We run mosquito control for a group of wetland districts, and our crews now spread granular larvicide on foot.
We want a hexacopter that carries and spreads the granules, built for our own crews.

1. Carry 9.5 kg of granules per flight. They weigh about 1.1 kg per litre and are abrasive and dusty.
2. Spread a strip at least 5 m wide from a height of 6 m. The rate must be adjustable in flight, from shut to 10 kg a minute.
3. Hover fully loaded for 8 minutes and land with 20% of the charge left.
4. Use the battery packs that we already own and charge: 6-cell lithium, 22.2 V, 16 Ah, 190 x 76 x 65 mm, 1.9 kg each, with 8 mm anti-spark plugs.
5. Take off at 25 kg or less with a full load. Our pilots' licence stops there.
6. Stow, with its hopper on, in a truck box of 1,300 x 1,300 mm and 850 mm high.
7. A crew of two must unpack it, refill it, change packs and take the hopper off for emptying, all without tools.
8. Land on rough ground that slopes up to 15 degrees. Withstand 2 g fully loaded, including a landing that comes down on one side first.
9. Work in light rain and in larvicide dust.
10. A short circuit in one rotor's supply must leave the other five powered.
11. We need 40 a year, at a build cost of about €9,000 each.
12. The builder is a small light-metal workshop. Tooling must stay under €1,500 for any one piece, and the shop does no composite lay-up.

The designer's answer:

**What 25 kg in the air asks for**

At 25 kg each of six rotors carries 25 x 9.81 / 6 = 41 N in hover. I size each for 86 N, so the craft can pull 516 / 245 = 2.1 g. That matches the 2 g in the brief, but at the 26.7 kg estimated below it is 1.97 g, so the weight must come down.

Hovering takes about 3,450 W. One of the customer's packs holds 355 Wh and would last under six minutes with the reserve kept. Two in series give 44.4 V and 710 Wh: 0.8 x 710 / 3,450 = 9.9 minutes.

Propellers of 590 mm stand on a 1,400 mm circle, which leaves about 110 mm between neighbouring tips. Propellers of 500 mm would shorten the arms, but power rises by 590/500 and the time falls to 8.4 minutes. Any excess weight would then use up the margin.

**Getting 1.4 m of rotors into a 1.3 m box**

With fixed arms the pods alone span 1,472 mm, so the arms must fold. Folding them down would hang the pods beside the hopper, 276 mm above the floor, where the crew reaches in to take it off. I fold them sideways about a vertical pin, 318 mm out and 27 mm beside the arm. At 91 degrees each rotor axis lies 531 mm from the centre, and the craft fits a circle of about 1,140 mm. The blades swing back along their arms first.

Lift loads the fold with 86 x 0.382 = 33 N m. A tapered half-shell on the inner knuckle wraps the outer one. A hand-turned sleeve with a 4 degree cone wedges the two together over a 6 mm key. That cone locks itself, and a nylon pellet in the thread resists shaking. Disc springs on the pin give about 3.8 N m of friction, so an unlocked arm stays put until about 10 N pushes the pod.

**Arms and hub**

The inner arm is 30 x 1.5 mm aluminium tube. At the face of its outer clamp it bends at 86 x 0.5645 = 48.5 N m, or 53 MPa. The outer arm is bought carbon tube of the same diameter, because mass out there also slows the craft's response.

Two 2 mm plates of 7075, 42 mm apart, hold two slit clamps per arm. Carbon plate would weigh little more than half as much. The shop cuts aluminium itself, though, and the cost target decides for metal.

**Rotors**

Torque follows thrust: 2.5 N m at 86 N becomes 2.5 x 41/86 = 1.2 N m in hover, against 1.4 N m rated. I buy stator and magnets as a frameless set and turn the bell, base and shaft. One boss on the bell then holds the shaft and centres the propeller. Two 698 bearings carry the shaft, and a clip under the lower one takes the lift. The pods lean 3 degrees, alternately left and right, so that thrust helps in yaw.

**A hopper without a mould**

The load needs 9.5 / 1.1 = 8.6 litres. A drum 234 mm across on a 45 degree cone holds 10.3 litres, less 0.6 for the drive box. A moulded tank would break the tooling limit. The drum is therefore rolled from 1 mm sheet, and the cone and lid are spun.

The hopper hangs on the centre line below the packs, so the balance does not shift as it empties. One ball-lock pin carries it and four cords steady it. The crew pulls the pin, unhooks the cords and parts one plug.

**Throwing granules with the motor out of the dust**

A motor at the outlet would be the short way, but a 36 mm gearmotor in the 40 mm spout leaves a 2 mm ring for the granules. The motor therefore stands on a plate under the lid and drives the disc through a long rod. A servo beside it turns a two-bladed gate through a tube round that rod. A gasketed box encloses the linkage, and a lip seal guards the disc's two 688 bearings.

The disc is 170 mm across and runs at 1,000 rpm, so its rim moves at 8.9 m/s. I estimate 0.21 kg/s with the gate wide open. Throwing that takes 0.21 x 104.7 x 0.085² = 0.16 N m, against 0.2 N m rated. The seal and agitators must live on the difference. Their drag in a full hopper is to be measured; if it is more, a stronger gearmotor must go in.

**Legs for a one-sided landing**

Two legs share 2 g: 245 N each. The tray ties the legs together, and the foot stands 171 mm outside that tie. The leg bends at 42 N m. In 16 x 1.5 mm tube that is 184 MPa, against about 276 MPa yield for 6061-T6. A 1 mm wall would reach 251 MPa. The skids stand 610 mm apart and are 594 mm long. They touch down on foam sleeves centred 153.5 mm beyond the legs, so each end bends at 245 x 0.1535 = 37.6 N m, or 226 MPa in 16 x 1 mm tube. If one end took all 490 N, the skid would yield, and so would the nearer leg, at 490 x 0.171 = 84 N m or 369 MPa even before the skid's overhang levers more onto it. The legs must meet the skids nearer their ends, and both tubes must be sized again for that load, which will add weight.

**Processes at 40 a year**

- Plates and brackets are laser-cut, and some are bent. Tubes and angles are sawn and drilled in jigs.
- Knuckles, pods and clamps are milled; round parts are turned.
- The PA12 parts are printed from powder, which needs no tooling.
- The hub's two shells are vacuum-formed ASA over raised tools, so their sides carry 3 degrees of draft.

**Wiring**

Each arm has its own 60 A fuse on the power board; hover draws about 3,450 / 44.4 / 6 = 13 A. Those six do not cover a short on the board itself, so a 200 A fuse sits in the lead that joins the two packs, held on the first pack by hook and loop. Full thrust draws 6 x 42 = 252 A for seconds. That is 1.26 times the fuse's rating, which a bolt-down fuse bears for longer than that. It is rated 3.3 times as high as an arm's fuse, so the arm's blows first. The leads run inside the arms, with two slack turns on each side of the fold. Every opening on the way passes the XT60 plug. The payload has its own converter, apart from the flight controller's supply.

**Assembly and service**

Motors and whole arms are built on the bench. They drop onto the lower plate, are plugged in, and are closed by the upper plate. The spreader is built and tried in the open under its lid, then lowered into the hopper as one; the disc follows from below. The canopy lifts off with arms and antenna leads in place. The belly comes off only after the legs.

**Check against the brief**

1. Load: missed by weight, see 5; volume met, 9.7 litres for 8.6. The filler is off centre, so the load must be shaken level.
2. Strip and rate: to be tested. The estimated flow is 12.6 kg a minute.
3. Hover: not shown yet. I calculate 9.9 minutes at the mass budget and about 8.9 at the heavier estimate below, before wiring; the hover power is to be tested with the customer's packs.
4. Packs: met in size, two per craft, with 192 mm between the fence liners for 190 mm. The customer must say whether they can give 252 A for seconds.
5. Take-off mass: missed on my estimate. The budget is 15.4 kg empty and 24.9 kg loaded, but the pieces add up to about 17.2 kg before wiring, or 26.7 kg loaded. The legal load is then under 7.8 kg until more than 1.7 kg is saved, and lighter plates alone will not give that, while the landing gear must get heavier. Pods, folding joints and arm clamps must be lightened too, and everything weighed with its wiring. If that falls short, would a smaller load per flight do?
6. Stowing: met, about 1,140 mm across and 740 mm high, for 1,300 and 850.
7. No tools: met for filling, packs and hopper, by a quarter-turn cap, hook-and-loop straps and a ball-lock pin. For folding, the hand force that frees a wedged sleeve is to be measured.
8. Slope: met. Even with all the mass at arm height it tips only at atan(297/658) = 24 degrees. Rough ground is a weak spot, with only 40 mm under the disc's screw; the legs must get longer, for which the truck box leaves 110 mm. 2 g: missed if one skid end takes it all. With the skid flat on the ground the leg and skid tubes pass; the nylon collars and tees, the tray and the lower plate round the sockets are to be tested. In flight the inner arm passes, at 53 MPa against 276; the folding joint and the hopper's hanger are still to be worked out.
9. Rain, and dust in motors and spreader: to be tested. Dust: missed in the hub, because the belly is open around the leg sockets, leads sit loosely in its grommets, and the shells' seam has no gasket beside the arms. Rubber boots, snug grommets and a gasket all round must close these gaps, and the closed hub must then be tried for heat.
10. Single short: open for the arm circuits until the arm fuse's melting curve is compared with the packs' own protection, which must not trip first. A short on the board itself blows the 200 A fuse between the packs and stops all six rotors. What the packs give into a dead short is to be measured, and the fuse bought to break that current.
11. Volume: the processes suit it, but the shop's hours for 40 craft must be added up. Cost: not costed; it must be priced against €9,000. Aluminium plates, formed shells and the sheet-metal hopper serve it.
12. Workshop limits: no piece needs lay-up or an injection mould. Tooling is not costed; quotes for the forming tools and spinning chucks must show under €1,500 each.

**Too heavy, and too weak on one skid end**

The model that follows does not yet have the weight savings, the stronger and longer landing gear or the hub's boots and seals. The first two hold up its release; the boots and seals must be on before it carries larvicide.

design.py (build123d, millimetres) builds the pieces and their assembly, and ends with product, the parts list, where each made piece names the folder of its shop programs. Its other words: bodies: what moves as one, the first standing still; joins: how the copies of a body hold; joints: a tree, each at 0 in the pose drawn; stops: copies that meet at the end of a range; loops: pins that close a linkage; cables: drawn only; order: each copy with the way it comes from, and how far; show: about six seconds of the product at work; bends: pressed aside as the other moves; carries: the load of its use; yearly: how many are made in a year; spec: the ratings, loads, sizes and flows of such a product; drives: what moves each axis; tools: tool points with their payload; balances: it walks, flies, swims or balances; tolerances: datums, sizes and fits that matter, by piece. Part 1 of 5:

FILE: design.py
"""Six-rotor mosquito-control drone with a granule hopper and a spinning spreader. +x is forward."""
from functools import cache
from math import asin, atan2, cos, degrees, hypot, radians, sin, sqrt, tan

from build123d import *


# ---- Fasteners
CLEAR = {3: 3.4, 4: 4.5, 5: 5.5}
PITCH = {3: 0.5, 4: 0.7, 5: 0.8}
WASHER = {3: (3.2, 7, 0.5), 4: (4.3, 9, 0.8)}  # ISO 7089: bore, outside, thickness
SINK_D, SINK_H = 6.72, 1.86  # the head of an ISO 10642 M3
INSERT_D, INSERT_L, INSERT_HOLE_L = 4, 4, 6.5
CLINCH_HOLE, RIVET_D, RIVET_HOLE, DOWEL_D, DOWEL_PRESS = 4.2, 3, 3.1, 3, 0.03
DOWEL_SEAT = DOWEL_D - DOWEL_PRESS
PEG_HOLE = 3.1  # takes a dowel, or the tip of an M3 screw that stands as a peg
LEAD_IN = 0.5
SMALL_GROMMET, LARGE_GROMMET, FINE_GROMMET = (6, 9, 13), (18, 32, 36), (3, 6, 9)  # bore, panel hole, flange
ARM_GROMMET, ARM_GROMMET_PANEL = (30, 34, 39), 3
MOTOR_GROMMET, PHASE_GROMMET, LIGHT_GROMMET = (36, 39, 42), (8, 10, 12), (2, 4, 7)
GROMMET_PANEL, GROMMET_LIP = 2, 1.5

# ---- Layout
ARM_Z, MOTOR_R = 658, 700
ARM_ANGLES = [30 + 60 * k for k in range(6)]
FACE_ANGLES = [60 * k for k in range(6)]
SENSE = [1, -1] * 3  # 1: the rotor turns anticlockwise seen from above
CANT = 3  # each pod leans about its arm, so that its thrust adds to its torque in yaw
ROTOR_POSE = [44, 19, 72, 103, 8, 24]
DISC_POSE = 36
ARM_D = 30

# ---- Hub; heights count from the arm plane
PLATE_T, PLATE_GAP = 2, 42
PLATE_TOP = PLATE_GAP / 2 + PLATE_T
PLATE_ARM_R, PLATE_FACE_R, OPENING_R = 138, 136, 52
WINDOW_R, WINDOW_L, WINDOW_W = 111, 26, 20
CLAMP_R, CLAMP_BACK, CLAMP_EAR, CLAMP_T, CLAMP_GAP, CLAMP_BORE, KEY_HOLE = (92, 130), 19, 27, 11, 1, 30.05, 4.5
CLAMP_BOLT_Y, CLAMP_TAP, CLAMP_PINCH_Y, CLAMP_SEAT, CLAMP_SPOT_D, CLAMP_PINCH_TAP = 13, 7.5, 21, 9, 8, 17.2
SPACER_R, SPACER_D, SPACER_TAP = 74, 7, 8
WALL_R, WALL_T, WALL_L, PEG_R, PEG_Y, PEG_D = 137, 2, 82, 131, 32, 4
SEAL_T, SEAL_L, SEAL_H, SHELL_BOSS_D, SHELL_SCREW_Z, SHELL_WASHER_T, SHELL_WASHER_SQUEEZE = 3, 80, 14, 8, 7, 1, 0.15
SHELL_R, SHELL_FLAT, SHELL_CORNER, SHELL_T, SHELL_GAP, DRAFT = 146, 60, 16, 2.2, 0.5, 3
SHELL_FACE_R = SHELL_R * cos(radians(30)) + SHELL_FLAT / 2 * sin(radians(30))
DOME_R, DOME_TOP, SHOULDER_R = 360, 58, 6
SPINE_H, SPINE_FOOT, SPINE_SLOPE, SPINE_CORNER, SPINE_BLEND = 6, 32, 35, 28, 5
SPINE_PLAN = [(-116, -36), (20, -66), (120, -40), (120, 40), (20, 66), (-116, 36)]
BELLY_H, BELLY_EDGE, LEG_HOLE, LEG_HOLE_Y = 38, 7, 36, 104.5
VENT_X, VENT_D, GNSS_LEAD_Y, PAYLOAD_LEAD_X = 27, 12, -24.5, 88
CANOPY_FACES, WHIP_FACES, MAST_ARMS = (0, 1, 3, 4), (5, 2), (0, 5)

# ---- Avionics under the canopy
POWER_BOARD_R, POWER_BOARD_T, POWER_POST_R, POWER_POST_L, POWER_POST_ANGLES = 46, 2, 44, 15, FACE_ANGLES[::2]
POWER_BOARD_Z = POWER_POST_L - PLATE_GAP / 2
MAIN_PAD_X, MAIN_PAD_HOLE, MAIN_LEAD_D, AUX_OUTLET_X, TIE_W, TIE_T = 5, 4.4, 6.5, 30, 4.8, 1.3
XT60_POLE, XT60_PIN_R, XT60_PIN_HOLE, XT60_SIZE, XT60_SOCKET_L, XT60_GRIP = 3.6, 30.6, 2.7, (16, 15.5, 8.2), 17, 0.04  # the XT60 plug and its board socket
# Four damping balls of 0.7 N/mm carry 0.12 kg: 25 Hz, half the slowest rotor speed
DAMPER_XY, DAMPER_D, DAMPER_H, DAMPER_WALL, DAMPER_NECK, DAMPER_FLANGE = 46, 14, 10, 1.2, 7, 11
DECK_T, DECK_SIZE, CONTROLLER_SIZE = 1.5, (76, 76), (72, 50, 16)
MODULE_R, MODULE_SIZE = 98, (30, 44, 12)

# ---- Antennas
MAST_R, MAST_D, MAST_WALL, MAST_FOOT, MAST_L = 172, 10, 1, 19, 54
MAST_RING_D, MAST_RING_W, MAST_SOCKET_D, MAST_SOCKET_TOP, MAST_PINCH_Z, PINCH_W, SLIT = 36, 16, 14, 32, -21.5, 11, 1.5
MAST_BOLT_Z = 26
PUCK_D, PUCK_H, PUCK_SOCKET = 42, 9, 6
WHIP_D, WHIP_L, WHIP_STAND, WHIP_FOOT, HOLDER_T, HOLDER_D, HOLDER_SCREW_Y = 12, 82, 12, -37, 2, 16, 12

# ---- Arm and folding joint; the knuckles' x counts from the fold plane
INNER_FROM, INNER_WALL, OUTER_BORE, MOUTH_BUSH_L, BUSH_FLANGE_D, BUSH_FLANGE_T = 82, 1.5, 27, 16, 29.6, 2
FOLD_R, PIN_Y, PIN_D, PIN_PLAY, FOLD_ANGLE = 318, 27, 6, 0.03, 91
BARREL_D, BARREL_L, BARREL_BORE, HEAD_D, HEAD_L, CABLE_BORE, BARREL_PEG_X = 36, 36, 30.1, 38, 14, 20, (-40, -22)
FORK_H, FORK_R, FORK_CORNER = 30, 7.5, 6
LUG_H, LUG_R, LUG_FLAT, LUG_NECK, LUG_BLEND, HEEL_L = 14, 7.3, 6.7, 9, 3.5, 12
# The pivot is a friction clutch: disc springs press the lug between two keyed washers with 1,300 N. It slips at 3.8 N m, 10 N at the pod; the arm's weight gives 3.2 N m at most
FOLD_WASHER_T, FORK_PLAY, THRUST_BUSH_D, THRUST_BUSH_L, FOLD_SPRING_D, FOLD_SPRING_T, FOLD_SPRING_H = 1.5, 0.2, 10, 6.8, 12.5, 0.7, 2.95
FOLD_WASHER_TOLERANCE = 0.05  # thickness-sanded laminate: the washers fill the fork and set the key's height
TONGUE_L, TONGUE_ARC, NOSE_D, NOSE_PLAY, MOUTH_CHAMFER = 28, 170, 30, 0.04, 0.8
WEDGE_FROM, WEDGE_ANGLE, WEDGE_SPARE = 9, 4, 1.5  # the self-locking cone of tongue and sleeve, and the travel that is left for wear
KEY_L, KEY_W, KEY_X, KEY_FLOOR, KEY_SEAT_W, KEY_SLOT_W = 16, 6, 19.5, 11.3, 6.04, 6.04  # DIN 6885 A key 6 x 6 x 16
KEY_SLOT_FROM = KEY_X - KEY_L / 2 - 0.5
PELLET_X, PELLET_D, PELLET_L, PELLET_FLOOR, PELLET_PRESS = 39, 4, 4, 12.3, 0.1  # a nylon plug in the lock thread keeps the sleeve from shaking loose
LOOM_D, SLACK_R, SLACK_TURNS, SLACK_SPANS = 11, 7.5, 2, ((-208, -28), (112, 312))  # the sleeved leads wind along both tubes and so give the 39 mm that a fold draws
LOCK_D, LOCK_PITCH, LOCK_END, LOCK_TURNS, SPIGOT_D, SPIGOT_L, SPIGOT_DOWEL_X, SPIGOT_DOWEL_L = 33, 2, 60, 9, 26.8, 40, 80, 4
SLEEVE_D, SLEEVE_L, SLEEVE_FROM, SLEEVE_GRIP, SLEEVE_TAIL_D, SLEEVE_THREAD_L = 44, 48, 11, 34, 37, 16
FLUTES, FLUTE_D, FLUTE_DEPTH = 16, 12, 0.9
INNER_L = FOLD_R - HEAD_L - INNER_FROM

# ---- Motor pod, about the rotor axis
POD_D, POD_BOTTOM, POD_TOP, POD_NECK, POD_NECK_W = 72, -14, 11, -44, 50
SADDLE_D, SADDLE_L, SADDLE_GAP, SADDLE_EAR, CAP_EAR, SADDLE_BLEND = 35, 44, 1, 7, 5, 6.5
CAP_WINDOW = (12, 22)
PINCH_X, PINCH_Y, SPOT_D = (-80, -56), 21, 6.2
CANT_PEG_X = {1: -62, -1: -74}  # by the rotor's sense: the hole whose peg leans the pod on its tube
CAVITY_D, CAVITY_TOP, DECK_HOLE, PASSAGE_D, PASSAGE_L, DRAIN_X, DRAIN_D = 65, 7, 16, 18, 16, 31, 2  # an XT60 goes through the passage
COVER_T, COVER_SCREW_XY, COVER_BOSS_R, COVER_TAP, FIN_Y, FIN_W, FIN_H, FIN_L, NUB_D, NUB_H = 2, 23, 3.2, 7, (15, 24), 2, 1.5, 28, 14, 4
LIGHT_X, LIGHT_SCREW_Y, LIGHT_HOLE_X, LENS_W, LENS_H, LENS_EAR_T = -33, 14, -28.5, 21, 8, 2
LIGHT_BOARD_W, LIGHT_BOARD_T, LIGHT_BOARD_DROP = 17, 1, 3.5
ESC_D, ESC_H, ESC_FLAT = 58, 16, -22
OUTER_L = MOTOR_R + POD_NECK - BUSH_FLANGE_T - FOLD_R - LOCK_END

# ---- Motor
BASE_Z, BASE_D, BASE_T, MOTOR_PCD, TOWER_D, TOWER_LIP = 10, 40, 6, 32, 24, 1.5
STATOR_D, STATOR_L, SLOTS, COIL_END, MAGNETS, AIR_GAP = 62, 18, 24, 1.5, 28, 0.4
MOTOR_BEARING = (8, 19, 6, 11.5, 15.5)  # bearing 698: bore, outside, width, rings' facing diameters
MOTOR_SEAT, PHASE_Y = MOTOR_BEARING[1] - 0.015, (BASE_D + CAVITY_D) / 4  # the seat is N7, and takes retaining compound
STATOR_Z = BASE_Z + BASE_T
STATOR_TOP = STATOR_Z + STATOR_L
BELL_FROM, BELL_ROOF, BELL_TOP, BELL_BORE, BELL_PAD_D, BELL_FALL = 12.5, 36, 41, 69.6, 36, 2.5
BELL_VENT_R, BELL_VENT_D = 26, 9
SHAFT_END, SEAT_D, SEAT_PRESS, SHAFT_HEAD_D, SHAFT_HEAD_H, CLIP_D, CLIP_T, CLIP_GROOVE = 7.5, 10, 0.02, 12, 2, 6, 0.7, 0.75
PILOT_D, PILOT_PLAY, PILOT_TOP = 16, 0.04, 48  # the bell's boss makes the shaft's seat 12 long and centres the propeller

# ---- Propeller
PROP_D, PIVOT_R, ROOT_R, ROOT_T, ROOT_L, BLADE_FOLD = 590, 29, 11, 7, 13, 91
PROP_HUB_T, PROP_HUB_W, PROP_SCREW, STRAP_T, STRAP_W, BLOCK_X = 7, 20, (6.5, 12.5), 3, 18, (10, PIVOT_R - ROOT_R - 0.15)
POST_D, POST_BORE, POST_SPIGOT_D, POST_PLAY, POST_FOOT, BLADE_WASHER_T, WAVE_T, WAVE_GAP = 8, 4.2, 6, 0.02, 2, 1.6, 0.5, 0.7
ROOT_STACK = ROOT_T + 2 * BLADE_WASHER_T
BLOCK_H = WAVE_GAP + ROOT_STACK
BLADE_Z = BELL_TOP + PROP_HUB_T + WAVE_GAP + ROOT_STACK / 2
BLADE_ROWS = [(9, 20, 6, 0, 0), (22, 22, 5.6, 5, 0), (42, 35, 5.4, 17, -0.5), (70, 48, 5.2, 21, -1), (105, 49, 4.6, 17, 0.5), (150, 42, 3.8, 13, 3.5),
              (200, 33, 2.9, 10, 7.5), (240, 24, 2.1, 8, 11), (PROP_D / 2 - PIVOT_R, 10, 1.2, 7, 14)]  # span, chord, thickness, twist, rise; at rest, unbent by thrust

# ---- Landing gear
LEG_D, LEG_WALL, LEG_L, LEG_X, SPLAY, LEG_BOLT_END = 16, 1.5, 629, 56, 18.5, 18
SKID_D, SKID_WALL, SKID_L, SKID_Y, FOAM_D, FOAM_L, PLUG_H = 16, 1, 594, 305, 28, 175, 3
SOCKET_HEAD_D, SOCKET_HEAD_L, SOCKET_D, SOCKET_L, SOCKET_PCD, SOCKET_SHIFT, SOCKET_TAP = 26, 16, 20, 44, 14, 1.7, 9.5
TEE_D, TEE_W, TEE_H, TEE_SPOT_D, PRINT_PLAY = 22, 26, 38, 9, 0.3
COLLAR_D, COLLAR_H, COLLAR_DROP, COLLAR_LUG_Y, COLLAR_LUG_W, COLLAR_LUG_T = 22, 26, 6, -25, 14, 12
SKID_Z, FOAM_WALL = FOAM_D / 2, (FOAM_D - SKID_D + 0.5) / 2
LEG_SPAN = (ARM_Z - PLATE_TOP - SKID_Z) / cos(radians(SPLAY))
TEE_FLOOR = LEG_SPAN - SOCKET_HEAD_L - LEG_L

# ---- Battery tray
TRAY_Z, TRAY_T, TRAY_SIZE = 524, 3, (200, 236)
TRAY_WINDOW, TRAY_WINDOW_Y = (56, 40), 76
PACK_SIZE, PACK_X, PAD_T, BAND_W, BAND_T, BAND_Y = (76, 190, 65), 39.5, 2, 20, 1.2, -30
PACK_Z = TRAY_Z + TRAY_T + PAD_T
PACK_TOP = PACK_Z + PACK_SIZE[2]
FENCE_SECTION, FENCE_L, FENCE_Y, LINER_T = (20, 10, 2), 140, PACK_SIZE[1] / 2 + 2, 1
PLUG_AT, PLUG_SIZE, PLUG_TILT = (-10, -162, 536), (60, 26, 13), 42
PLUG_PAD_SIZE = (20, 50, 3.5)
SECOND_PLUG_AT = (44, 40, PACK_TOP + PLUG_PAD_SIZE[2] + PLUG_SIZE[2] / 2)
FUSE_SIZE, FUSE_TURN, FUSE_PAD_AT = (68, 16, 14), -110, (28, -66.5)  # the pad lies clear of the battery strap
FUSE_AT = (32, -57, PACK_TOP + PLUG_PAD_SIZE[2] + FUSE_SIZE[2] / 2)
BALANCE_AT, BALANCE_SIZE = (-36, -232, 508), (17, 6, 8)
PACK_LEAD_X, BALANCE_LEAD_X, PACK_LEAD_Z = 29, 14, PACK_Z + 25
PAYLOAD_PLUG_D, PAYLOAD_PLUG_L, PAYLOAD_PLUG_Z, LEAD_SLOT = 16, 46, 545, 6.5

# ---- Hopper; heights count from the floor. Its riveted laps are bedded in sealant, which is not drawn
DRUM_D, DRUM_T, DRUM_FROM, DRUM_TO = 234, 1, 204, 406
LAP_PLAY, FLARE, FLARE_L, RIM_BREAK = 0.4, 0.9, 3.5, 0.3
SEAM_ANGLE, SEAM_GAP, SEAM_ARC, SEAM_ROW, SEAM_FROM, SEAM_TO, SEAM_T = -98, 0.5, 20, 6, 224, 391, 1.2
SEAM_RIVET_Z = [245 + 27 * k for k in range(6)]
BAND_RIVETS, BAND_Z, BAND_TOP = (0, 45, 135, 180, 225, 315), 211, 222
CONE_T, CONE_TOP, CONE_FLOOR, CONE_KNUCKLE, CONE_HOLE = 1, 201, 110, 4, 44.5
LAP_R = DRUM_D / 2 + LAP_PLAY
CONE_APEX = CONE_TOP - LAP_R
LID_T, LID_Z, LID_SKIRT, LID_KNUCKLE, LID_SCREW_Z = 2, 412, 393, 4, 400
LID_UNDER = LID_Z - LID_T
FILL_Y, WING_L, WING_H = 77, 46, 15
FILL_D, CAP_D, CAP_T, CAP_PLUG_H, CAP_LUG, CAP_LUG_W, GASKET_T, GASKET_SQUEEZE = 60, 74, 3, 7, 2.3, 16, 3, 1
CAP_TURN, CAP_SINK, CAP_STOP_R, CAP_STOP_D, CAP_STOP_ANGLE, PIP_H, PIP_W, PIP_R, NOTCH_D = 90, 0.5, 31, 4, 72, 0.4, 2.4, 31.6, 4.2
SENSOR_ANGLE, SENSOR_R, SENSOR_D, SENSOR_IN, SENSOR_OUT = 126, 90, 12, 18, 22
STAY_Z, STAY_D, HITCH_L, KNOT_D, STAY_LOOP_R, HOOK_R, HOOK_WIRE, HOOK_RISE = 228, 4, 9, 9, 4, 4.5, 2.5, 6
BRIDGE_T, BRIDGE_W, BRIDGE_SPAN, BRIDGE_H, BRIDGE_FOOT, BRIDGE_SCREW = 3, 28, 38, 52, 17, (7, 32.5)
RIB_SECTION, RIB_L, RIB_Y = (15, 20, 2), 208, 40  # two angles lead the bridge's pull out to the lid's rim
LOOP_D, LOOP_R, LOOP_Z, LOOP_END, LOOP_THREAD = 5, 11, 484, 453.5, 18
EYE_D, EYE_END, EYE_SLOT_W, EYE_SLOT_L, EYE_FLANGE_D, EYE_FLANGE_T, EYE_PCD, EYE_PIN_D = 14, 7, 6, 17, 30, 5, 22, 6
EYE_L = TRAY_Z - LOOP_Z - LOOP_R + (LOOP_D + EYE_PIN_D - PIN_PLAY) / 2

# ---- Spreader
NECK_D, NECK_WALL, NECK_FROM, NECK_RIM_R, NECK_SCREW_R = 44, 2, 68, 74, 50
DISC_D, DISC_T, DISC_FROM, DISC_RIM, DISC_HUB_D, VANES, VANE_T, VANE_TOP, VANE_LEAN = 170, 2.5, 46, 61, 14, 4, 2.5, 88, 5
DISC_SCREW_Z = 44
# Wide open, the two ports pass 0.21 kg/s; to throw that at 1,000 rpm takes 0.16 N m
FLOOR_Z, FLOOR_T, FLOOR_R, THROAT_R, PORT_R, PORT_FROM, PORT_ARC, BOSS_D, PILOT_RING_D = 140, 4, 44, 41, (16, 36), -10, 46, 21, 19
WIPER_T, WIPER_W, WIPER_FREE = 2, 15, 8  # a granule that the gate catches bends this rubber lip and drops
GATE_T, GATE_R, GATE_HUB_R, GATE_ARC, GATE_TRAVEL, GATE_TAB_W, GATE_TAB_X, GATE_BEVEL, GATE_LAND = 2, 39, 12.5, 88, 80, 12, 41, 30, 0.3
DISC_BEARING, DISC_BEARING_Z, LIP_SEAL_H = (8, 16, 5, 10.6, 13.4), 124, 4  # bearing 688
DISC_SEAT, DUST_CAP_Z = DISC_BEARING[1] - 0.08, FLOOR_Z + GATE_T + 0.7
SPINDLE_FROM, SPINDLE_TO, SPINDLE_D, DUST_CAP_D, FLAT_L, FLAT_DEPTH, SPINDLE_TAP, DRIVE_SLOT_L, DRIVE_SLOT_W = 90, 178, 10, 24, 15, 0.8, 11, 8, 3.2
ROD_D, ROD_FROM, ROD_TO, DRIVE_PIN_Z, DRIVE_PIN_L, AGITATOR_L, AGITATORS = 6, 166, 359, (174, 355), 14, 50, ((154, 0), (159, 90))
YOKE_Z, YOKE_H, YOKE_HUB_D, TUBE_D, TUBE_WALL, GATE_BUSH_D, GATE_BUSH_L, GATE_BUSH_PLAY = 181, 12, 23, 10, 1.5, 12, 12, 0.08
GEARMOTOR_D, GEARMOTOR_L = 36, 82
GEARMOTOR_Z, GEARMOTOR_PCD, GEARMOTOR_PILOT, GEARMOTOR_SHAFT = 370, 28, (22, 2), 10.5
CHASSIS_T, CHASSIS_X, CHASSIS_W, CHASSIS_PILLARS = 3, (-87, 22.5), 42, [(x, y) for x in (-82.5, 18) for y in (-16.5, 16.5)]
COUPLING_D, COUPLING_FROM, COUPLING_L, COUPLING_SCREW_Z = 14, 351, 16, 363
SERVO_X, SERVO_SIZE, SERVO_OFFSET, SERVO_EAR_Z, SERVO_EAR_T, SERVO_HOLES, SERVO_BOOT, HORN_RISE = -44, (40, 20, 37), 10, 27, 2.5, (48, 10), (4, 7, 5), 5
CRANK_R, CRANK_T, LEVER_H, LEVER_HUB_D, LINK_T, LINK_W, LINK_PIN_D, LINK_PIN_L = 16, 4, 10, 19, 1.5, 8, 4, 3  # the link slides on its pins and takes up the hopper's height
CHASSIS_Z = GEARMOTOR_Z - CHASSIS_T
SERVO_Z = CHASSIS_Z + SERVO_EAR_Z
HORN_Z = SERVO_Z - SERVO_SIZE[2] - HORN_RISE
CRANK_TOP, CRANK_POSE = HORN_Z - LINK_PIN_L, 90 - GATE_TRAVEL / 2
BOX_SIZE, BOX_CORNER, BOX_Z, BOX_T, BOX_STEP, BOX_BOSS, BOX_BOSS_D, BOX_COLLAR_D = (200, 48), 7, 335, 2, (26, 56, 372), (94.5, 18.5), 9.5, 7
GATE_STOP_R, GATE_STOP_SIZE = 12, 8
BOX_RIM = LID_UNDER - GASKET_T + GASKET_SQUEEZE
SPREADER_BOARD_X, SPREADER_BOARD_SIZE, SPREADER_BOARD_T, SPREADER_POST_PITCH, SPREADER_POST_L = 50, (52, 40), 1.6, (44, 32), 6
SPREADER_SOCKETS = {"supply": (20, -2), "signals": (13.5, 9.5), "motor": (7.5, -14), "sensor": (10, 16), "servo": (-23, 2.5)}
LID_GROMMETS, GLAND_D = [(82, 15), (82, -15)], 12
SUPPLY_PITCH, CORE_TURN_Z = 3.96, 378  # the JST VH socket's poles, and the lowest point of the payload lead's cores

UP = (Align.CENTER, Align.CENTER, Align.MIN)
DOWN = (Align.CENTER, Align.CENTER, Align.MAX)
CUT = Mode.SUBTRACT


def polar(r, angle):
    return r * cos(radians(angle)), r * sin(radians(angle))


def ring_of(r, angles):
    return [polar(r, a) for a in angles]


def half_section(points, plane=Plane.XZ):
    """The sketch of a round piece from its (radius, height) corners."""
    with BuildSketch(plane) as section:
        Polygon(*points, align=None)
    return section.sketch


def sector(r0, r1, arc, middle=0):
    """The sketch of a part of a ring."""
    with BuildSketch() as slice_:
        Polygon((0, 0), *ring_of(2 * r1, [middle + arc * k / 4 for k in range(-2, 3)]), align=None)
        Circle(r1, mode=Mode.INTERSECT)
        Circle(r0, mode=CUT)
    return slice_.sketch


def bent_strip(start, heading, legs, thickness, width):
    """A strip bent in the XZ plane. legs: straight length and the bend after it, with an inside radius of one thickness."""
    with BuildPart() as strip:
        with BuildSketch(Plane.XZ):
            point = Vector(start)
            for length, bend in legs:
                with Locations(Location(point, heading)):
                    Rectangle(length, thickness, align=(Align.MIN, Align.CENTER))
                point += Vector(polar(length, heading))
                if bend:
                    side = 90 if bend > 0 else -90
                    centre = point + Vector(polar(1.5 * thickness, heading + side))
                    knee = sector(thickness, 2 * thickness, abs(bend), heading - side + bend / 2)
                    with Locations(centre):
                        add(knee)
                    heading += bend
                    point = centre + Vector(polar(1.5 * thickness, heading - side))
        extrude(amount=width / 2, both=True)
    return strip.part


def angle_bar(section, length):
    """An equal or unequal angle along x: one leg lies along y, the other stands along z."""
    width, height, wall = section
    with BuildPart() as bar:
        with BuildSketch(Plane.YZ):
            Rectangle(width, wall, align=Align.MIN)
            Rectangle(wall, height, align=Align.MIN)
        extrude(amount=length / 2, both=True)
    return bar.part


def corners(x, y):
    return [(i * x, j * y) for i in (-1, 1) for j in (-1, 1)]


def leg_y(z):
    return SKID_Y - (z - SKID_Z) * tan(radians(SPLAY))


def up_leg(z):
    """How far along a leg this height lies from the skid's axis."""
    return (z - SKID_Z) / cos(radians(SPLAY))


def radial(angle, r, z, tilt=0):
    """A place on a wall whose z points out of it; tilt raises that direction."""
    return Rot(0, 0, angle) * Pos(r, 0, z) * Rot(0, 90 - tilt, 0)


def on_dome(angle, r, rise=0):
    return Pos(0, 0, DOME_TOP - DOME_R) * Rot(0, 0, angle) * Rot(0, degrees(asin(r / DOME_R)), 0) * Pos(0, 0, DOME_R + rise)


def on_shell(angle, side, y=0):
    """The seat of a shell screw: side 1 on the canopy, -1 on the belly."""
    return radial(angle, SHELL_FACE_R - SHELL_SCREW_Z * tan(radians(DRAFT)), side * SHELL_SCREW_Z, side * DRAFT) * Pos(0, y)


def on_cone(angle, r):
    """A place on the cone's inner face, z pointing out through it."""
    return radial(angle, r, CONE_APEX + r, -45)


SOCKET_SCREWS = [(x, y + SOCKET_SHIFT) for x, y in ring_of(SOCKET_PCD / 2, (30, 150, 270))]
LEG_PLACES = [(turn, x) for turn in (0, 180) for x in (-LEG_X, LEG_X)]
LEG_TOPS = [Rot(0, 0, turn) * Pos(x, leg_y(ARM_Z - PLATE_TOP)) for turn, x in LEG_PLACES]
CLAMP_BOLTS = [Rot(0, 0, a) * Pos(r, y) for a in ARM_ANGLES for r in CLAMP_R for y in (-CLAMP_BOLT_Y, CLAMP_BOLT_Y)]
WALL_PEGS = [Rot(0, 0, a) * Pos(PEG_R, y) for a in FACE_ANGLES for y in (-PEG_Y, PEG_Y)]
LEAD_HOLES = ring_of(PAYLOAD_LEAD_X, [FACE_ANGLES[k] for k in (0, *WHIP_FACES)])
DAMPERS = corners(DAMPER_XY, DAMPER_XY)
SHELL_SCREW_SPOTS, HOLDER_SCREW_SPOTS = [(1, 0), (-1, 0)], [(-1, -HOLDER_SCREW_Y), (-1, HOLDER_SCREW_Y)]
WALL_INSERTS = [[on_shell(angle, *spot) for spot in (HOLDER_SCREW_SPOTS if k in WHIP_FACES else SHELL_SCREW_SPOTS)] for k, angle in enumerate(FACE_ANGLES)]
CANT_PEGS = {sense: (x, -sense * (ARM_D + OUTER_BORE) / 4 * sin(radians(CANT))) for sense, x in CANT_PEG_X.items()}
MOTOR_SCREWS = ring_of(MOTOR_PCD / 2, (45, 135, 225, 315))
PINCH_SCREWS = [(x, y) for x in PINCH_X for y in (-PINCH_Y, PINCH_Y)]
COVER_SCREWS = [(COVER_SCREW_XY, y) for y in (-COVER_SCREW_XY, COVER_SCREW_XY)]
LIGHT_SCREWS = [(LIGHT_X, y) for y in (-LIGHT_SCREW_Y, LIGHT_SCREW_Y)]
PROP_SCREWS = corners(*PROP_SCREW)
BELL_VENTS = ring_of(BELL_VENT_R, range(30, 360, 60))
PIVOTS = [(PIVOT_R, 0), (-PIVOT_R, 0)]
TRAY_SCREWS = [(x, y * (leg_y(TRAY_Z) + COLLAR_LUG_Y)) for x in (-LEG_X, LEG_X) for y in (-1, 1)]
EYE_SCREWS = ring_of(EYE_PCD / 2, (45, 135, 225, 315))
STAY_ANGLES = [turn + degrees(atan2(leg_y(STAY_Z), x)) for turn, x in LEG_PLACES]
SEAM_RIVETS = [(SEAM_ANGLE + row, z) for row in (-SEAM_ROW, SEAM_ROW) for z in SEAM_RIVET_Z]
DRUM_NUTS = [(a, LID_SCREW_Z) for a in ARM_ANGLES] + [(a, BAND_Z) for a in STAY_ANGLES]
NECK_SCREWS = [on_cone(a, NECK_SCREW_R) for a in (0, 90, 180, 270)]
BRIDGE_SCREWS = corners(*BRIDGE_SCREW)
GEARMOTOR_SCREWS = ring_of(GEARMOTOR_PCD / 2, (0, 90, 180, 270))
SPREADER_POSTS = corners(SPREADER_POST_PITCH[0] / 2, SPREADER_POST_PITCH[1] / 2)
SERVO_SCREWS = [(SERVO_OFFSET + x, y) for x, y in corners(SERVO_HOLES[0] / 2, SERVO_HOLES[1] / 2)]
BOX_SCREWS = corners(*BOX_BOSS)


# ---------------------------------------------------------------- Hub
def hub_plate_plan():
    """What both plates share: outline, windows, and holes for clamps, spacers and side walls."""
    with BuildSketch() as plan:
        RegularPolygon(PLATE_ARM_R, 6, major_radius=False)
        RegularPolygon(PLATE_FACE_R, 6, major_radius=False, rotation=30, mode=Mode.INTERSECT)
        fillet(plan.vertices(), 10)
        with PolarLocations(WINDOW_R, 6, ARM_ANGLES[0]):
            RectangleRounded(WINDOW_W, WINDOW_L, 6, mode=CUT)
        with Locations(*CLAMP_BOLTS):
            Circle(CLEAR[4] / 2, mode=CUT)
        with Locations(*ring_of(SPACER_R, FACE_ANGLES)):
            Circle(CLEAR[3] / 2, mode=CUT)
        with Locations(*WALL_PEGS):
            Circle((PEG_D + PRINT_PLAY) / 2, mode=CUT)
    return plan.sketch


def make_lower_plate():
    plan = hub_plate_plan()
    with BuildPart() as plate:
        extrude(plan, PLATE_T, dir=(0, 0, 1))
        with Locations(*LEG_TOPS), Locations(*SOCKET_SCREWS):
            Hole(CLEAR[4] / 2)
        with Locations(*ring_of(POWER_POST_R, POWER_POST_ANGLES)):
            Hole(CLEAR[3] / 2)
        with Locations(*LEAD_HOLES):
            Hole(SMALL_GROMMET[1] / 2)
        Hole(LARGE_GROMMET[1] / 2)
    return plate.part


def make_upper_plate():
    plan = hub_plate_plan()
    with BuildPart() as plate:
        extrude(plan, PLATE_T, dir=(0, 0, 1))
        with BuildSketch() as opening:
            RegularPolygon(OPENING_R, 6, major_radius=False, rotation=30)
            fillet(opening.vertices(), 12)
        extrude(amount=PLATE_T, mode=CUT)
        with Locations(*DAMPERS):
            Hole(DAMPER_NECK / 2)
        with PolarLocations(0, 6, ARM_ANGLES[0]):
            with Locations(*[(r, CLAMP_PINCH_Y) for r in CLAMP_R]):  # a key reaches the pinch screws
                Hole(KEY_HOLE / 2)
            with Locations((CLAMP_R[0], 0)):  # for the peg that clocks the arm
                Hole(CLEAR[3] / 2)
    return plate.part


def clamp_plan():
    with BuildSketch() as plan:
        with Locations((-CLAMP_BACK, 0)):
            Rectangle(CLAMP_BACK + CLAMP_EAR, PLATE_GAP, align=(Align.MIN, Align.CENTER))
        fillet(plan.vertices(), 1.5)
        Circle(CLAMP_BORE / 2, mode=CUT)
    return plan.sketch


def make_arm_clamp():
    """A slit collar, lying flat: the tube runs along z, and the plates are screwed to its two y faces."""
    plan = clamp_plan()
    with BuildPart() as clamp:
        extrude(plan, CLAMP_T / 2, both=True)
        chamfer(clamp.edges().filter_by(GeomType.CIRCLE).group_by(SortBy.RADIUS)[-1].sort_by(Axis.Z)[-1], LEAD_IN)
        Box(CLAMP_EAR, CLAMP_GAP, CLAMP_T, align=(Align.MIN, Align.CENTER, Align.CENTER), mode=CUT)
        with Locations(*[Pos(x, 0) * radial(side, PLATE_GAP / 2, 0) for x in (-CLAMP_BOLT_Y, CLAMP_BOLT_Y) for side in (-90, 90)]):
            Cylinder(4 / 2, CLAMP_TAP, align=DOWN, mode=CUT)
            Cylinder((4 - PITCH[4]) / 2, CLAMP_TAP + 1.5, align=DOWN, mode=CUT)
        with Locations(Pos(CLAMP_PINCH_Y, 0) * radial(90, CLAMP_SEAT, 0)):
            Cylinder(CLAMP_SPOT_D / 2, PLATE_GAP / 2, align=UP, mode=CUT)
            Cylinder(CLEAR[4] / 2, CLAMP_SEAT, align=DOWN, mode=CUT)
            Cylinder(4 / 2, CLAMP_PINCH_TAP, align=DOWN, mode=CUT)
            Cylinder((4 - PITCH[4]) / 2, CLAMP_PINCH_TAP + 1.2, align=DOWN, mode=CUT)
        with Locations(radial(90, 0, 0)):
            Cylinder(3 / 2, PLATE_GAP, align=UP, mode=CUT)
    return clamp.part


def make_hub_spacer():
    with BuildPart() as spacer:
        Cylinder(SPACER_D / 2, PLATE_GAP, align=UP)
        chamfer(spacer.edges().filter_by(GeomType.CIRCLE), 0.3)
        with Locations(Pos(0, 0, PLATE_GAP), Rot(180, 0, 0)):
            Cylinder(3 / 2, SPACER_TAP, align=DOWN, mode=CUT)
            Cylinder((3 - PITCH[3]) / 2, SPACER_TAP + 1.5, align=DOWN, mode=CUT)
    return spacer.part


def make_side_wall():
    """Stands between the plates on four pegs; carries the seam's gasket and the shell screws' inserts."""
    with BuildPart() as wall:
        with Locations((WALL_R - WALL_T / 2, 0)):
            Box(WALL_T, WALL_L, PLATE_GAP)
        with BuildSketch():
            with Locations((PEG_R + 1, -PEG_Y), (PEG_R + 1, PEG_Y)):
                RectangleRounded(9, 7, 2)
        extrude(amount=PLATE_GAP / 2, both=True)
        with Locations((PEG_R, -PEG_Y), (PEG_R, PEG_Y)):
            Cylinder(PEG_D / 2, 2 * PLATE_TOP - 0.4)
        chamfer(wall.edges().group_by(Axis.Z)[0] + wall.edges().group_by(Axis.Z)[-1], LEAD_IN)
        with Locations(*[on_shell(0, *spot) * Pos(0, 0, -SHELL_T) for spot in SHELL_SCREW_SPOTS + HOLDER_SCREW_SPOTS]):
            Cylinder(SHELL_BOSS_D / 2, INSERT_HOLE_L + 2, align=DOWN)
            Cylinder(INSERT_D / 2, INSERT_HOLE_L + 2, align=DOWN, mode=CUT)
    return wall.part


def make_seam_gasket():
    with BuildPart() as gasket:
        with BuildSketch():
            RectangleRounded(SEAL_H, SEAL_L, 3)
            with Locations(*[(-side * SHELL_SCREW_Z, y) for side, y in SHELL_SCREW_SPOTS + HOLDER_SCREW_SPOTS]):
                Circle(SHELL_BOSS_D / 2 + PRINT_PLAY, mode=CUT)
        extrude(amount=SEAL_T)
    return gasket.part


def shell_plan(inset):
    """The twelve-sided seam between canopy and belly."""
    with BuildSketch() as plan:
        RegularPolygon(SHELL_R - inset, 6, major_radius=False)
        RegularPolygon(SHELL_FACE_R - inset, 6, major_radius=False, rotation=30, mode=Mode.INTERSECT)
        fillet(plan.vertices(), SHELL_CORNER - inset)
    return plan.sketch


@cache
def canopy_body(inset):
    """The dome with its raised spine, solid; inset by the wall it is the forming tool."""
    seam = shell_plan(inset)
    with BuildPart() as spine:
        with BuildSketch(Plane.XY.offset(SPINE_FOOT)) as plan:
            Polygon(*SPINE_PLAN, align=None)
            fillet(plan.vertices(), SPINE_CORNER)
            if inset:
                offset(amount=-inset / cos(radians(SPINE_SLOPE)))
        extrude(amount=DOME_TOP + SPINE_H - SPINE_FOOT + 1, taper=SPINE_SLOPE)
        with Locations((0, 0, DOME_TOP - DOME_R)):
            Sphere(DOME_R + SPINE_H - inset, rotation=(0, 90, 0), mode=Mode.INTERSECT)
        fillet(spine.faces().filter_by(GeomType.SPHERE).edges(), SPINE_BLEND - inset)
    with BuildPart() as body:
        extrude(seam, DOME_TOP + 1, dir=(0, 0, 1), taper=DRAFT)
        with Locations((0, 0, DOME_TOP - DOME_R)):
            Sphere(DOME_R - inset, rotation=(0, 90, 0), mode=Mode.INTERSECT)
        fillet(body.faces().filter_by(GeomType.SPHERE).edges(), SHOULDER_R - inset)
        add(spine.part)
    return body.part


CANOPY_HOLES = [(on_shell(FACE_ANGLES[k], 1), CLEAR[3]) for k in CANOPY_FACES] + [(on_dome(0, VENT_X, SPINE_H), VENT_D + 0.25)]
BELLY_HOLES = ([(place, CLEAR[3]) for pair in WALL_INSERTS for place in pair if place.position.Z < 0]
               + [(Pos(0, 0, -BELLY_H) * Rot(180, 0, 0), LARGE_GROMMET[1])]
               + [(Pos(x, y, -BELLY_H) * Rot(180, 0, 0), SMALL_GROMMET[1]) for x, y in LEAD_HOLES]
               + [(Rot(0, 0, turn) * Pos(x, LEG_HOLE_Y, -BELLY_H) * Rot(180, 0, 0), LEG_HOLE) for turn, x in LEG_PLACES])
GNSS_HOLES = [radial(ARM_ANGLES[k], SHELL_R, 0) * Pos(0, GNSS_LEAD_Y) for k in MAST_ARMS]
SEAM_HOLES = [(radial(a, SHELL_R, 0), ARM_GROMMET[1]) for a in ARM_ANGLES] + [(place, FINE_GROMMET[1]) for place in GNSS_HOLES]  # half in each shell, so the canopy lifts off free
HOLE_REACH = 6


def make_canopy():
    outside, inside = canopy_body(0), canopy_body(SHELL_T)
    with BuildPart() as canopy:
        add(outside)
        add(inside, mode=CUT)
        split(bisect_by=Plane.XY.offset(SHELL_GAP / 2), keep=Keep.TOP)
        for place, d in CANOPY_HOLES + SEAM_HOLES:
            with Locations(place):
                Cylinder(d / 2, 2 * HOLE_REACH, mode=CUT)
    return canopy.part


@cache
def belly_body(inset):
    seam = shell_plan(inset)
    with BuildPart() as body:
        extrude(seam, BELLY_H - inset, taper=DRAFT)
        fillet(body.faces().sort_by(Axis.Z)[-1].edges(), BELLY_EDGE - inset)
        mirror(about=Plane.XY, mode=Mode.REPLACE)
    return body.part


def make_belly():
    outside, inside = belly_body(0), belly_body(SHELL_T)
    with BuildPart() as belly:
        add(outside)
        add(inside, mode=CUT)
        split(bisect_by=Plane.XY.offset(-SHELL_GAP / 2), keep=Keep.BOTTOM)
        for place, d in BELLY_HOLES + SEAM_HOLES:
            with Locations(place):
                Cylinder(d / 2, 2 * HOLE_REACH, mode=CUT)
    return belly.part


def make_controller_deck():
    with BuildPart() as deck:
        with BuildSketch() as plan:
            Rectangle(*DECK_SIZE)
            for angle in (45, 135):
                SlotCenterToCenter(2 * hypot(DAMPER_XY, DAMPER_XY), DAMPER_D, rotation=angle)
            fillet([v for v in plan.vertices() if abs(v.X) < DAMPER_XY - 5 and abs(v.Y) < DAMPER_XY - 5], 2)
            with Locations(*DAMPERS):
                Circle(DAMPER_NECK / 2, mode=CUT)
        extrude(amount=DECK_T)
    return deck.part


def make_power_board():
    with BuildPart() as board:
        with BuildSketch():
            RegularPolygon(POWER_BOARD_R, 6, major_radius=False)
            with Locations(*ring_of(POWER_POST_R, POWER_POST_ANGLES)):
                Circle(3.2 / 2, mode=CUT)
            with Locations((-MAIN_PAD_X, 0), (MAIN_PAD_X, 0)):
                Circle(MAIN_PAD_HOLE / 2, mode=CUT)
            with PolarLocations(XT60_PIN_R, 6, ARM_ANGLES[0]), Locations((0, -XT60_POLE), (0, XT60_POLE)):
                Circle(XT60_PIN_HOLE / 2, mode=CUT)
        extrude(amount=POWER_BOARD_T)
    return board.part


# ---------------------------------------------------------------- Antennas
def make_mast_clamp():
    with BuildPart() as clamp:
        Cylinder(MAST_RING_D / 2, MAST_RING_W, rotation=(0, 90, 0))
        Cylinder(MAST_SOCKET_D / 2, MAST_SOCKET_TOP, align=UP)
        with Locations((0, 0, MAST_PINCH_Z + 2)):
            Box(MAST_RING_W - 4, PINCH_W, 13)
        Cylinder(CLAMP_BORE / 2, MAST_RING_W, rotation=(0, 90, 0), mode=CUT)
        Box(MAST_RING_W, SLIT, MAST_RING_D, align=DOWN, mode=CUT)
        with Locations((0, 0, MAST_FOOT)):
            Cylinder(MAST_D / 2 + 0.1, MAST_L, align=UP, mode=CUT)
        with Locations(radial(90, 0, MAST_PINCH_Z), radial(90, 0, MAST_BOLT_Z)):
            Hole(CLEAR[3] / 2)
    return clamp.part


def tube(d, wall, length):
    with BuildPart() as piece:
        with BuildSketch():
            Circle(d / 2)
            Circle(d / 2 - wall, mode=CUT)
        extrude(amount=length)
    return piece.part


def make_mast():
    stock = tube(MAST_D, MAST_WALL, MAST_L)
    with BuildPart() as mast:
        add(stock)
        with Locations(radial(90, 0, MAST_BOLT_Z - MAST_FOOT)):
            Hole(CLEAR[3] / 2)
    return mast.part


WHIP_IN_HOLDER = Pos(-WHIP_FOOT - SHELL_SCREW_Z, 0, WHIP_STAND) * Rot(0, -90 - DRAFT, 0)


def make_whip_holder():
    """Lies on the belly under a screw on each side of the whip: z points out of the wall and x down it."""
    foot = -WHIP_FOOT - SHELL_SCREW_Z
    with BuildPart() as holder:
        with BuildSketch():
            with Locations((foot / 2 - 1, 0)):
                RectangleRounded(foot + 2, WHIP_D, 3)
            SlotCenterToCenter(2 * HOLDER_SCREW_Y, 10, rotation=90)
        extrude(amount=HOLDER_T)
        with Locations(WHIP_IN_HOLDER):
            Cylinder(HOLDER_D / 2, 20, align=UP)
            with Locations((-HOLDER_D / 2, 0, 3)):
                Box(5.4, 8, 15, align=UP)
            Cylinder(WHIP_D / 2 + 0.1, 20, align=UP, mode=CUT)
        with Locations(*[(0, y) for _, y in HOLDER_SCREW_SPOTS]):
            Hole(CLEAR[3] / 2)
    return holder.part


# ---------------------------------------------------------------- Arms
ARM_PEG_Z = CLAMP_R[0] - INNER_FROM
INNER_HOLES = [(180, ARM_PEG_Z), *((side, FOLD_R + x - INNER_FROM) for side in (-90, 90) for x in BARREL_PEG_X)]
BARREL_PEGS = [Pos(x, 0) * radial(side, BARREL_D / 2, 0) for side in (-90, 90) for x in BARREL_PEG_X]


def pegged_tube(wall, length, holes):
    """An arm tube along z; +x is down in the craft. Pegs end in its wall, so the bore is free for the leads."""
    stock = tube(ARM_D, wall, length)
    with BuildPart() as arm:
        add(stock)
        with Locations(*[radial(angle, 0, z) for angle, z in holes]):
            Cylinder(PEG_HOLE / 2, ARM_D, align=UP, mode=CUT)
    return arm.part


def make_inner_arm():
    return pegged_tube(INNER_WALL, INNER_L, INNER_HOLES)


def make_outer_arm():
    """One hole clocks it on the knuckle, one of the other two clocks the pod on it."""
    return pegged_tube((ARM_D - OUTER_BORE) / 2, OUTER_L, [(-90, SPIGOT_DOWEL_X - LOCK_END), *((0, MOTOR_R + x - FOLD_R - LOCK_END) for x in CANT_PEG_X.values())])


def make_mouth_bush():
    """Keeps the leads off the inner arm's sawn edge; the arm's peg holds it."""
    with BuildPart() as bush:
        Cylinder(BUSH_FLANGE_D / 2, BUSH_FLANGE_T, align=DOWN)
        Cylinder((ARM_D - PRINT_PLAY) / 2 - INNER_WALL, MOUTH_BUSH_L, align=UP)
        chamfer(bush.edges().group_by(Axis.Z)[-1], LEAD_IN)
        Hole(CABLE_BORE / 2)
        fillet(bush.edges().filter_by(GeomType.CIRCLE).group_by(SortBy.RADIUS)[0], 2)
        with Locations(radial(180, 0, ARM_PEG_Z)):
            Cylinder(CLEAR[3] / 2, ARM_D, align=UP, mode=CUT)
    return bush.part


FORK_FLOOR, LUG_STACK = PIN_Y - FORK_R, LUG_H + 2 * FOLD_WASHER_T
FORK_GAP = LUG_STACK + FORK_PLAY


def wedge_r(x):
    """The radius of the cone on which tongue and sleeve meet."""
    return HEAD_D / 2 - (x - WEDGE_FROM) * tan(radians(WEDGE_ANGLE))


def cable_mouths(knuckle, *places):
    """The edges of the cable bore at these x."""
    return [edge for edge in knuckle.edges().filter_by(GeomType.CIRCLE) if abs(edge.radius - CABLE_BORE / 2) < 0.01 and round(edge.arc_center.X) in places]


def make_fixed_knuckle():
    """Socket for the inner arm, fork for the pin, and the tapered tongue that the lock sleeve wedges onto the nose and its key."""
    bore = (NOSE_D + NOSE_PLAY) / 2
    tongue = half_section([(0, bore), (TONGUE_L, bore), (TONGUE_L, wedge_r(TONGUE_L)), (WEDGE_FROM, HEAD_D / 2), (0, HEAD_D / 2)], Plane.XY.rotated((180 - TONGUE_ARC / 2, 0, 0)))
    with BuildPart() as knuckle:
        with BuildSketch(Plane.YZ) as head:
            Circle(HEAD_D / 2)
            Rectangle(FORK_FLOOR, FORK_H, align=(Align.MIN, Align.CENTER))
            fillet([v for v in head.vertices() if 0 < v.X < FORK_FLOOR - 1], 8)
        extrude(amount=-HEAD_L)
        with BuildSketch() as fork:
            with Locations((-HEAD_L, PIN_Y)):
                Rectangle(HEAD_L + FORK_R, 2 * FORK_R, align=(Align.MIN, Align.CENTER))
            fillet(fork.vertices().group_by(Axis.Y)[-1], FORK_CORNER)
        extrude(amount=FORK_H / 2, both=True)
        with Locations((0, FORK_FLOOR, FORK_PLAY / 2)):
            Box(3 * HEAD_L, 3 * FORK_R, FORK_GAP, align=(Align.CENTER, Align.MIN, Align.CENTER), mode=CUT)
        revolve(tongue, Axis.X, TONGUE_ARC)
        with Locations((KEY_SLOT_FROM, 0)):
            Box(TONGUE_L, HEAD_D, KEY_SLOT_W, align=(Align.MIN, Align.MAX, Align.CENTER), mode=CUT)
        with Locations(Plane.YZ.offset(-HEAD_L)):
            Cylinder(BARREL_D / 2, BARREL_L, align=DOWN)
            Cylinder(BARREL_BORE / 2, BARREL_L, align=DOWN, mode=CUT)
            Cylinder(CABLE_BORE / 2, HEAD_L, align=UP, mode=CUT)
        chamfer(knuckle.edges().group_by(Axis.X)[0].sort_by(SortBy.RADIUS)[0], LEAD_IN)
        chamfer(cable_mouths(knuckle, 0), MOUTH_CHAMFER)
        with Locations((0, PIN_Y)):
            Hole(PIN_D / 2)
            Cylinder(THRUST_BUSH_D / 2, FORK_H, align=UP, mode=CUT)
        with Locations(*BARREL_PEGS):
            Cylinder(3 / 2, BARREL_D / 2, mode=CUT)
    return knuckle.part


def make_fold_washer():
    """Its straight side lies on the fork's floor, so only the lug slips."""
    with BuildPart() as washer:
        with BuildSketch():
            Circle(LUG_R)
            Rectangle(2 * LUG_R, FORK_R - 0.05, align=(Align.CENTER, Align.MAX))
            Circle(PIN_D / 2 + 0.1, mode=CUT)
        extrude(amount=FOLD_WASHER_T)
    return washer.part


def make_thrust_bush():
    """Slides in the fork's upper cheek and hands the springs' force to the washer."""
    with BuildPart() as bush:
        Cylinder((THRUST_BUSH_D - PIN_PLAY) / 2, THRUST_BUSH_L, align=UP)
        chamfer(bush.edges().sort_by(Axis.Z)[-1], 0.3)
        Hole(PIN_D / 2)
    return bush.part


PELLET_SEAT = Pos(PELLET_X, 0) * radial(-90, PELLET_FLOOR, 0)
OUTER_KNUCKLE_LINE = [(SPIGOT_D / 2 - 1, LOCK_END + SPIGOT_L), (SPIGOT_D / 2, LOCK_END + SPIGOT_L - 1), (SPIGOT_D / 2, LOCK_END), (LOCK_D / 2 - 1.4, LOCK_END),
                      (LOCK_D / 2, LOCK_END - 1.4), (LOCK_D / 2, TONGUE_L + 5), (NOSE_D / 2, TONGUE_L + 1.5), (NOSE_D / 2, LUG_NECK)]

def lug_plan():
    """Round about the pin; the heel comes to lie on the fork's floor when the arm is folded."""
    with BuildSketch() as plan:
        with Locations((0, PIN_Y)):
            Circle(LUG_R)
            Polygon((LUG_NECK, 0), (LUG_NECK, 3), (1, HEEL_L), (-LUG_R, HEEL_L), (-LUG_R, 0), align=None)
        Rectangle(4 * LUG_R, PIN_Y - LUG_FLAT, align=(Align.CENTER, Align.MIN), mode=CUT)
        with Locations((0, CABLE_BORE / 2 + 1)):
            Rectangle(LUG_NECK, PIN_Y - CABLE_BORE / 2, align=Align.MIN)
    return plan.sketch


def lug_root(reach):
    """Seen along the arm: the nose, and the lug's web blended into it."""
    with BuildSketch(Plane.YZ) as root:
        Circle(NOSE_D / 2)
        Rectangle(reach, LUG_H, align=(Align.MIN, Align.CENTER))
        fillet([v for v in root.vertices() if 0 < v.X < NOSE_D / 2], LUG_BLEND)
        Circle(CABLE_BORE / 2, mode=CUT)
    return root.sketch


def key_plan(width):
    with BuildSketch(Plane.XZ.offset(KEY_FLOOR)) as plan:
        with Locations((KEY_X, 0)):
            SlotCenterToCenter(KEY_L - KEY_W, width)
    return plan.sketch


def make_outer_knuckle():
    """Lug with its stop heel, nose with the key's seat, M33 x 2 lock thread, and the spigot that the carbon tube is bonded and dowelled on."""
    section = half_section([(x, r) for r, x in [*OUTER_KNUCKLE_LINE, (NOSE_D / 2, 0), (CABLE_BORE / 2, 0), (CABLE_BORE / 2, LOCK_END + SPIGOT_L)]], Plane.XY)
    lug, root, seat = lug_plan(), lug_root(PIN_Y), key_plan(KEY_SEAT_W)
    with BuildPart() as knuckle:
        revolve(section, Axis.X)
        extrude(root, LUG_NECK, dir=(1, 0, 0))
        extrude(lug, LUG_H / 2, both=True)
        extrude(seat, KEY_W, dir=(0, -1, 0), mode=CUT)
        chamfer(cable_mouths(knuckle, 0, LOCK_END + SPIGOT_L), MOUTH_CHAMFER)
        with Locations((0, PIN_Y)):
            Hole(PIN_D / 2)
        with Locations(PELLET_SEAT):
            Cylinder(PELLET_D / 2, 2 * PELLET_L, align=UP, mode=CUT)
        with Locations(Pos(SPIGOT_DOWEL_X, 0) * radial(-90, 0, 0)):
            Cylinder(DOWEL_SEAT / 2, SPIGOT_D, align=UP, mode=CUT)
    return knuckle.part


SLEEVE_MOUTH = TONGUE_L + WEDGE_SPARE - SLEEVE_FROM
SLEEVE_OUTSIDE = [(SLEEVE_D / 2 - 1, 0), (SLEEVE_D / 2, 1), (SLEEVE_D / 2, SLEEVE_GRIP), (SLEEVE_TAIL_D / 2, SLEEVE_GRIP + 6), (SLEEVE_TAIL_D / 2, SLEEVE_L - LEAD_IN),
                  (SLEEVE_TAIL_D / 2 - LEAD_IN, SLEEVE_L)]
SLEEVE_CONE = [(wedge_r(SLEEVE_FROM) + LEAD_IN, 0), (wedge_r(SLEEVE_FROM + LEAD_IN), LEAD_IN), (wedge_r(SLEEVE_FROM + SLEEVE_MOUTH), SLEEVE_MOUTH)]
SLEEVE_RELIEF = LOCK_D + 0.6


def make_lock_sleeve():
    thread_end = SLEEVE_MOUTH + SLEEVE_THREAD_L
    section = half_section([*SLEEVE_OUTSIDE, (SLEEVE_RELIEF / 2, SLEEVE_L), (SLEEVE_RELIEF / 2, thread_end), (LOCK_D / 2, thread_end), (LOCK_D / 2, SLEEVE_MOUTH),
                            *SLEEVE_CONE[::-1]])
    with BuildPart() as sleeve:
        revolve(section, Axis.Z)
        with PolarLocations(SLEEVE_D / 2 - FLUTE_DEPTH + FLUTE_D / 2, FLUTES, 180 / FLUTES):
            Cylinder(FLUTE_D / 2, SLEEVE_L, align=UP, mode=CUT)
    return sleeve.part


# ---------------------------------------------------------------- Motor pod
def pod_plan(neck):
    """The round pod drawn out toward the arm."""
    with BuildSketch() as plan:
        Circle(POD_D / 2)
        Polygon((neck, -POD_NECK_W / 2), (-POD_D / 4, -POD_NECK_W / 2), (-POD_D / 4, POD_NECK_W / 2), (neck, POD_NECK_W / 2), align=None)
        fillet([v for v in plan.vertices() if neck + 1 < v.X < 0], 20)
    return plan.sketch


def saddle_section(ear, side):
    """Half of the collar that grips the tube: side 1 above it, -1 below."""
    with BuildSketch(Plane.YZ.offset(POD_NECK)) as section:
        Circle(SADDLE_D / 2)
        Rectangle(POD_NECK_W, 2 * ear)
        fillet([v for v in section.vertices() if abs(abs(v.Y) - ear) < 0.01 and abs(v.X) < SADDLE_D / 2], SADDLE_BLEND)
        fillet([v for v in section.vertices() if abs(v.X) > POD_NECK_W / 2 - 0.01], 1.5)
        Circle(CLAMP_BORE / 2, mode=CUT)
        with Locations((0, side * (SADDLE_GAP + SADDLE_D) / 2)):
            Rectangle(2 * POD_NECK_W, SADDLE_D, mode=Mode.INTERSECT)
    return section.sketch


def pod_cavity():
    """Room for the speed controller, with a boss for each cover screw."""
    with BuildSketch(Plane.XY.offset(POD_BOTTOM)) as cavity:
        Circle(CAVITY_D / 2)
        with Locations(*COVER_SCREWS):
            Circle(COVER_BOSS_R, mode=CUT)
        fillet([v for v in cavity.vertices() if abs(v.Y) > 1], 5.5)
    return cavity.sketch


def make_pod():
    plan, saddle, cavity = pod_plan(POD_NECK), saddle_section(SADDLE_EAR, -1), pod_cavity()
    with BuildPart() as pod:
        extrude(Plane.XY.offset(POD_BOTTOM) * plan, POD_TOP - POD_BOTTOM, dir=(0, 0, 1))
        extrude(saddle, SADDLE_L, dir=(-1, 0, 0))
        extrude(cavity, CAVITY_TOP - POD_BOTTOM, dir=(0, 0, 1), mode=CUT)
        with Locations(radial(0, POD_NECK, 0)):
            Cylinder(PASSAGE_D / 2, PASSAGE_L, align=UP, mode=CUT)
        with Locations((0, 0, BASE_Z)):
            Cylinder(BASE_D / 2 + 0.05, POD_TOP - BASE_Z, align=UP, mode=CUT)
        Hole(DECK_HOLE / 2)
        with Locations((0, PHASE_Y)):
            Hole(PHASE_GROMMET[1] / 2)
        with Locations(*MOTOR_SCREWS):
            Hole(CLEAR[4] / 2)
        with Locations(*PINCH_SCREWS, *CANT_PEGS.values()):
            Hole(3 / 2)
        with Locations(*[(x, y, POD_BOTTOM) for x, y in COVER_SCREWS + LIGHT_SCREWS]):
            Cylinder(3 / 2, COVER_TAP + 1, align=UP, mode=CUT)
            Cylinder((3 - PITCH[3]) / 2, COVER_TAP + 2.5, align=UP, mode=CUT)
    return pod.part


def cap_window():
    with BuildSketch() as window:
        with Locations((sum(PINCH_X) / 2, 0)):
            RectangleRounded(*CAP_WINDOW, 3)
    return window.sketch


def make_pod_cap():
    section, window = saddle_section(CAP_EAR, 1), cap_window()
    with BuildPart() as cap:
        extrude(Pos(-LEAD_IN, 0, 0) * section, SADDLE_L - LEAD_IN, dir=(-1, 0, 0))
        extrude(window, SADDLE_D, dir=(0, 0, 1), mode=CUT)
        with Locations(*[(x, y, CAP_EAR) for x, y in PINCH_SCREWS]):
            Cylinder(SPOT_D / 2, SADDLE_D, align=UP, mode=CUT)
            Hole(CLEAR[3] / 2)
    return cap.part


def make_pod_cover():
    """Closes the pod from below and is the speed controller's heat sink."""
    plan = pod_plan(POD_NECK + LEAD_IN)
    with BuildPart() as cover:
        extrude(plan, COVER_T, dir=(0, 0, -1))
        with BuildSketch(Plane.XY.offset(-COVER_T)):
            with Locations(*[(-2, side * y) for y in FIN_Y for side in (-1, 1)]):
                SlotOverall(FIN_L, FIN_W)
        extrude(amount=-FIN_H)
        Cylinder(NUB_D / 2, COVER_T + NUB_H, align=DOWN)
        with Locations(*COVER_SCREWS, *LIGHT_SCREWS):
            Hole(CLEAR[3] / 2)
        with Locations((LIGHT_HOLE_X, 0)):
            Hole(LIGHT_GROMMET[1] / 2)
        with Locations((DRAIN_X, 0)):
            Hole(DRAIN_D / 2)
    return cover.part


def make_light_lens():
    with BuildPart() as lens:
        with BuildSketch():
            RectangleRounded(LENS_W, LENS_W, 3.5)
        extrude(amount=-LENS_H)
        fillet(lens.edges().group_by(Axis.Z)[0], 3)
        with BuildSketch():
            SlotCenterToCenter(2 * LIGHT_SCREW_Y, 9, rotation=90)
        extrude(amount=-LENS_EAR_T)
        Box(LIGHT_BOARD_W + PRINT_PLAY, LIGHT_BOARD_W + PRINT_PLAY, LIGHT_BOARD_DROP, align=DOWN, mode=CUT)
        with BuildSketch():
            RectangleRounded(LIGHT_BOARD_W - 1.6, LIGHT_BOARD_W - 1.6, 1.5)
        extrude(amount=-LENS_H + 1.5, mode=CUT)
        with Locations((0, -LIGHT_SCREW_Y), (0, LIGHT_SCREW_Y)):
            Hole(CLEAR[3] / 2)
    return lens.part


def make_light_board():
    with BuildPart() as board:
        Box(LIGHT_BOARD_W, LIGHT_BOARD_W, LIGHT_BOARD_T, align=UP)
    return board.part


# ---------------------------------------------------------------- Motor and propeller; heights as in the pod
TOWER_TOP = STATOR_TOP + TOWER_LIP
BASE_OUTSIDE = [(TOWER_D / 2 - LEAD_IN, TOWER_TOP), (TOWER_D / 2, TOWER_TOP - LEAD_IN), (TOWER_D / 2, STATOR_Z), (BASE_D / 2 - 0.3, STATOR_Z), (BASE_D / 2, STATOR_Z - 0.3),
                (BASE_D / 2, BASE_Z + 0.3), (BASE_D / 2 - 0.3, BASE_Z)]
BASE_INSIDE = [(MOTOR_SEAT / 2 + LEAD_IN, BASE_Z), (MOTOR_SEAT / 2, BASE_Z + LEAD_IN), (MOTOR_SEAT / 2, STATOR_TOP), (DECK_HOLE / 2, STATOR_TOP), (DECK_HOLE / 2, TOWER_TOP)]
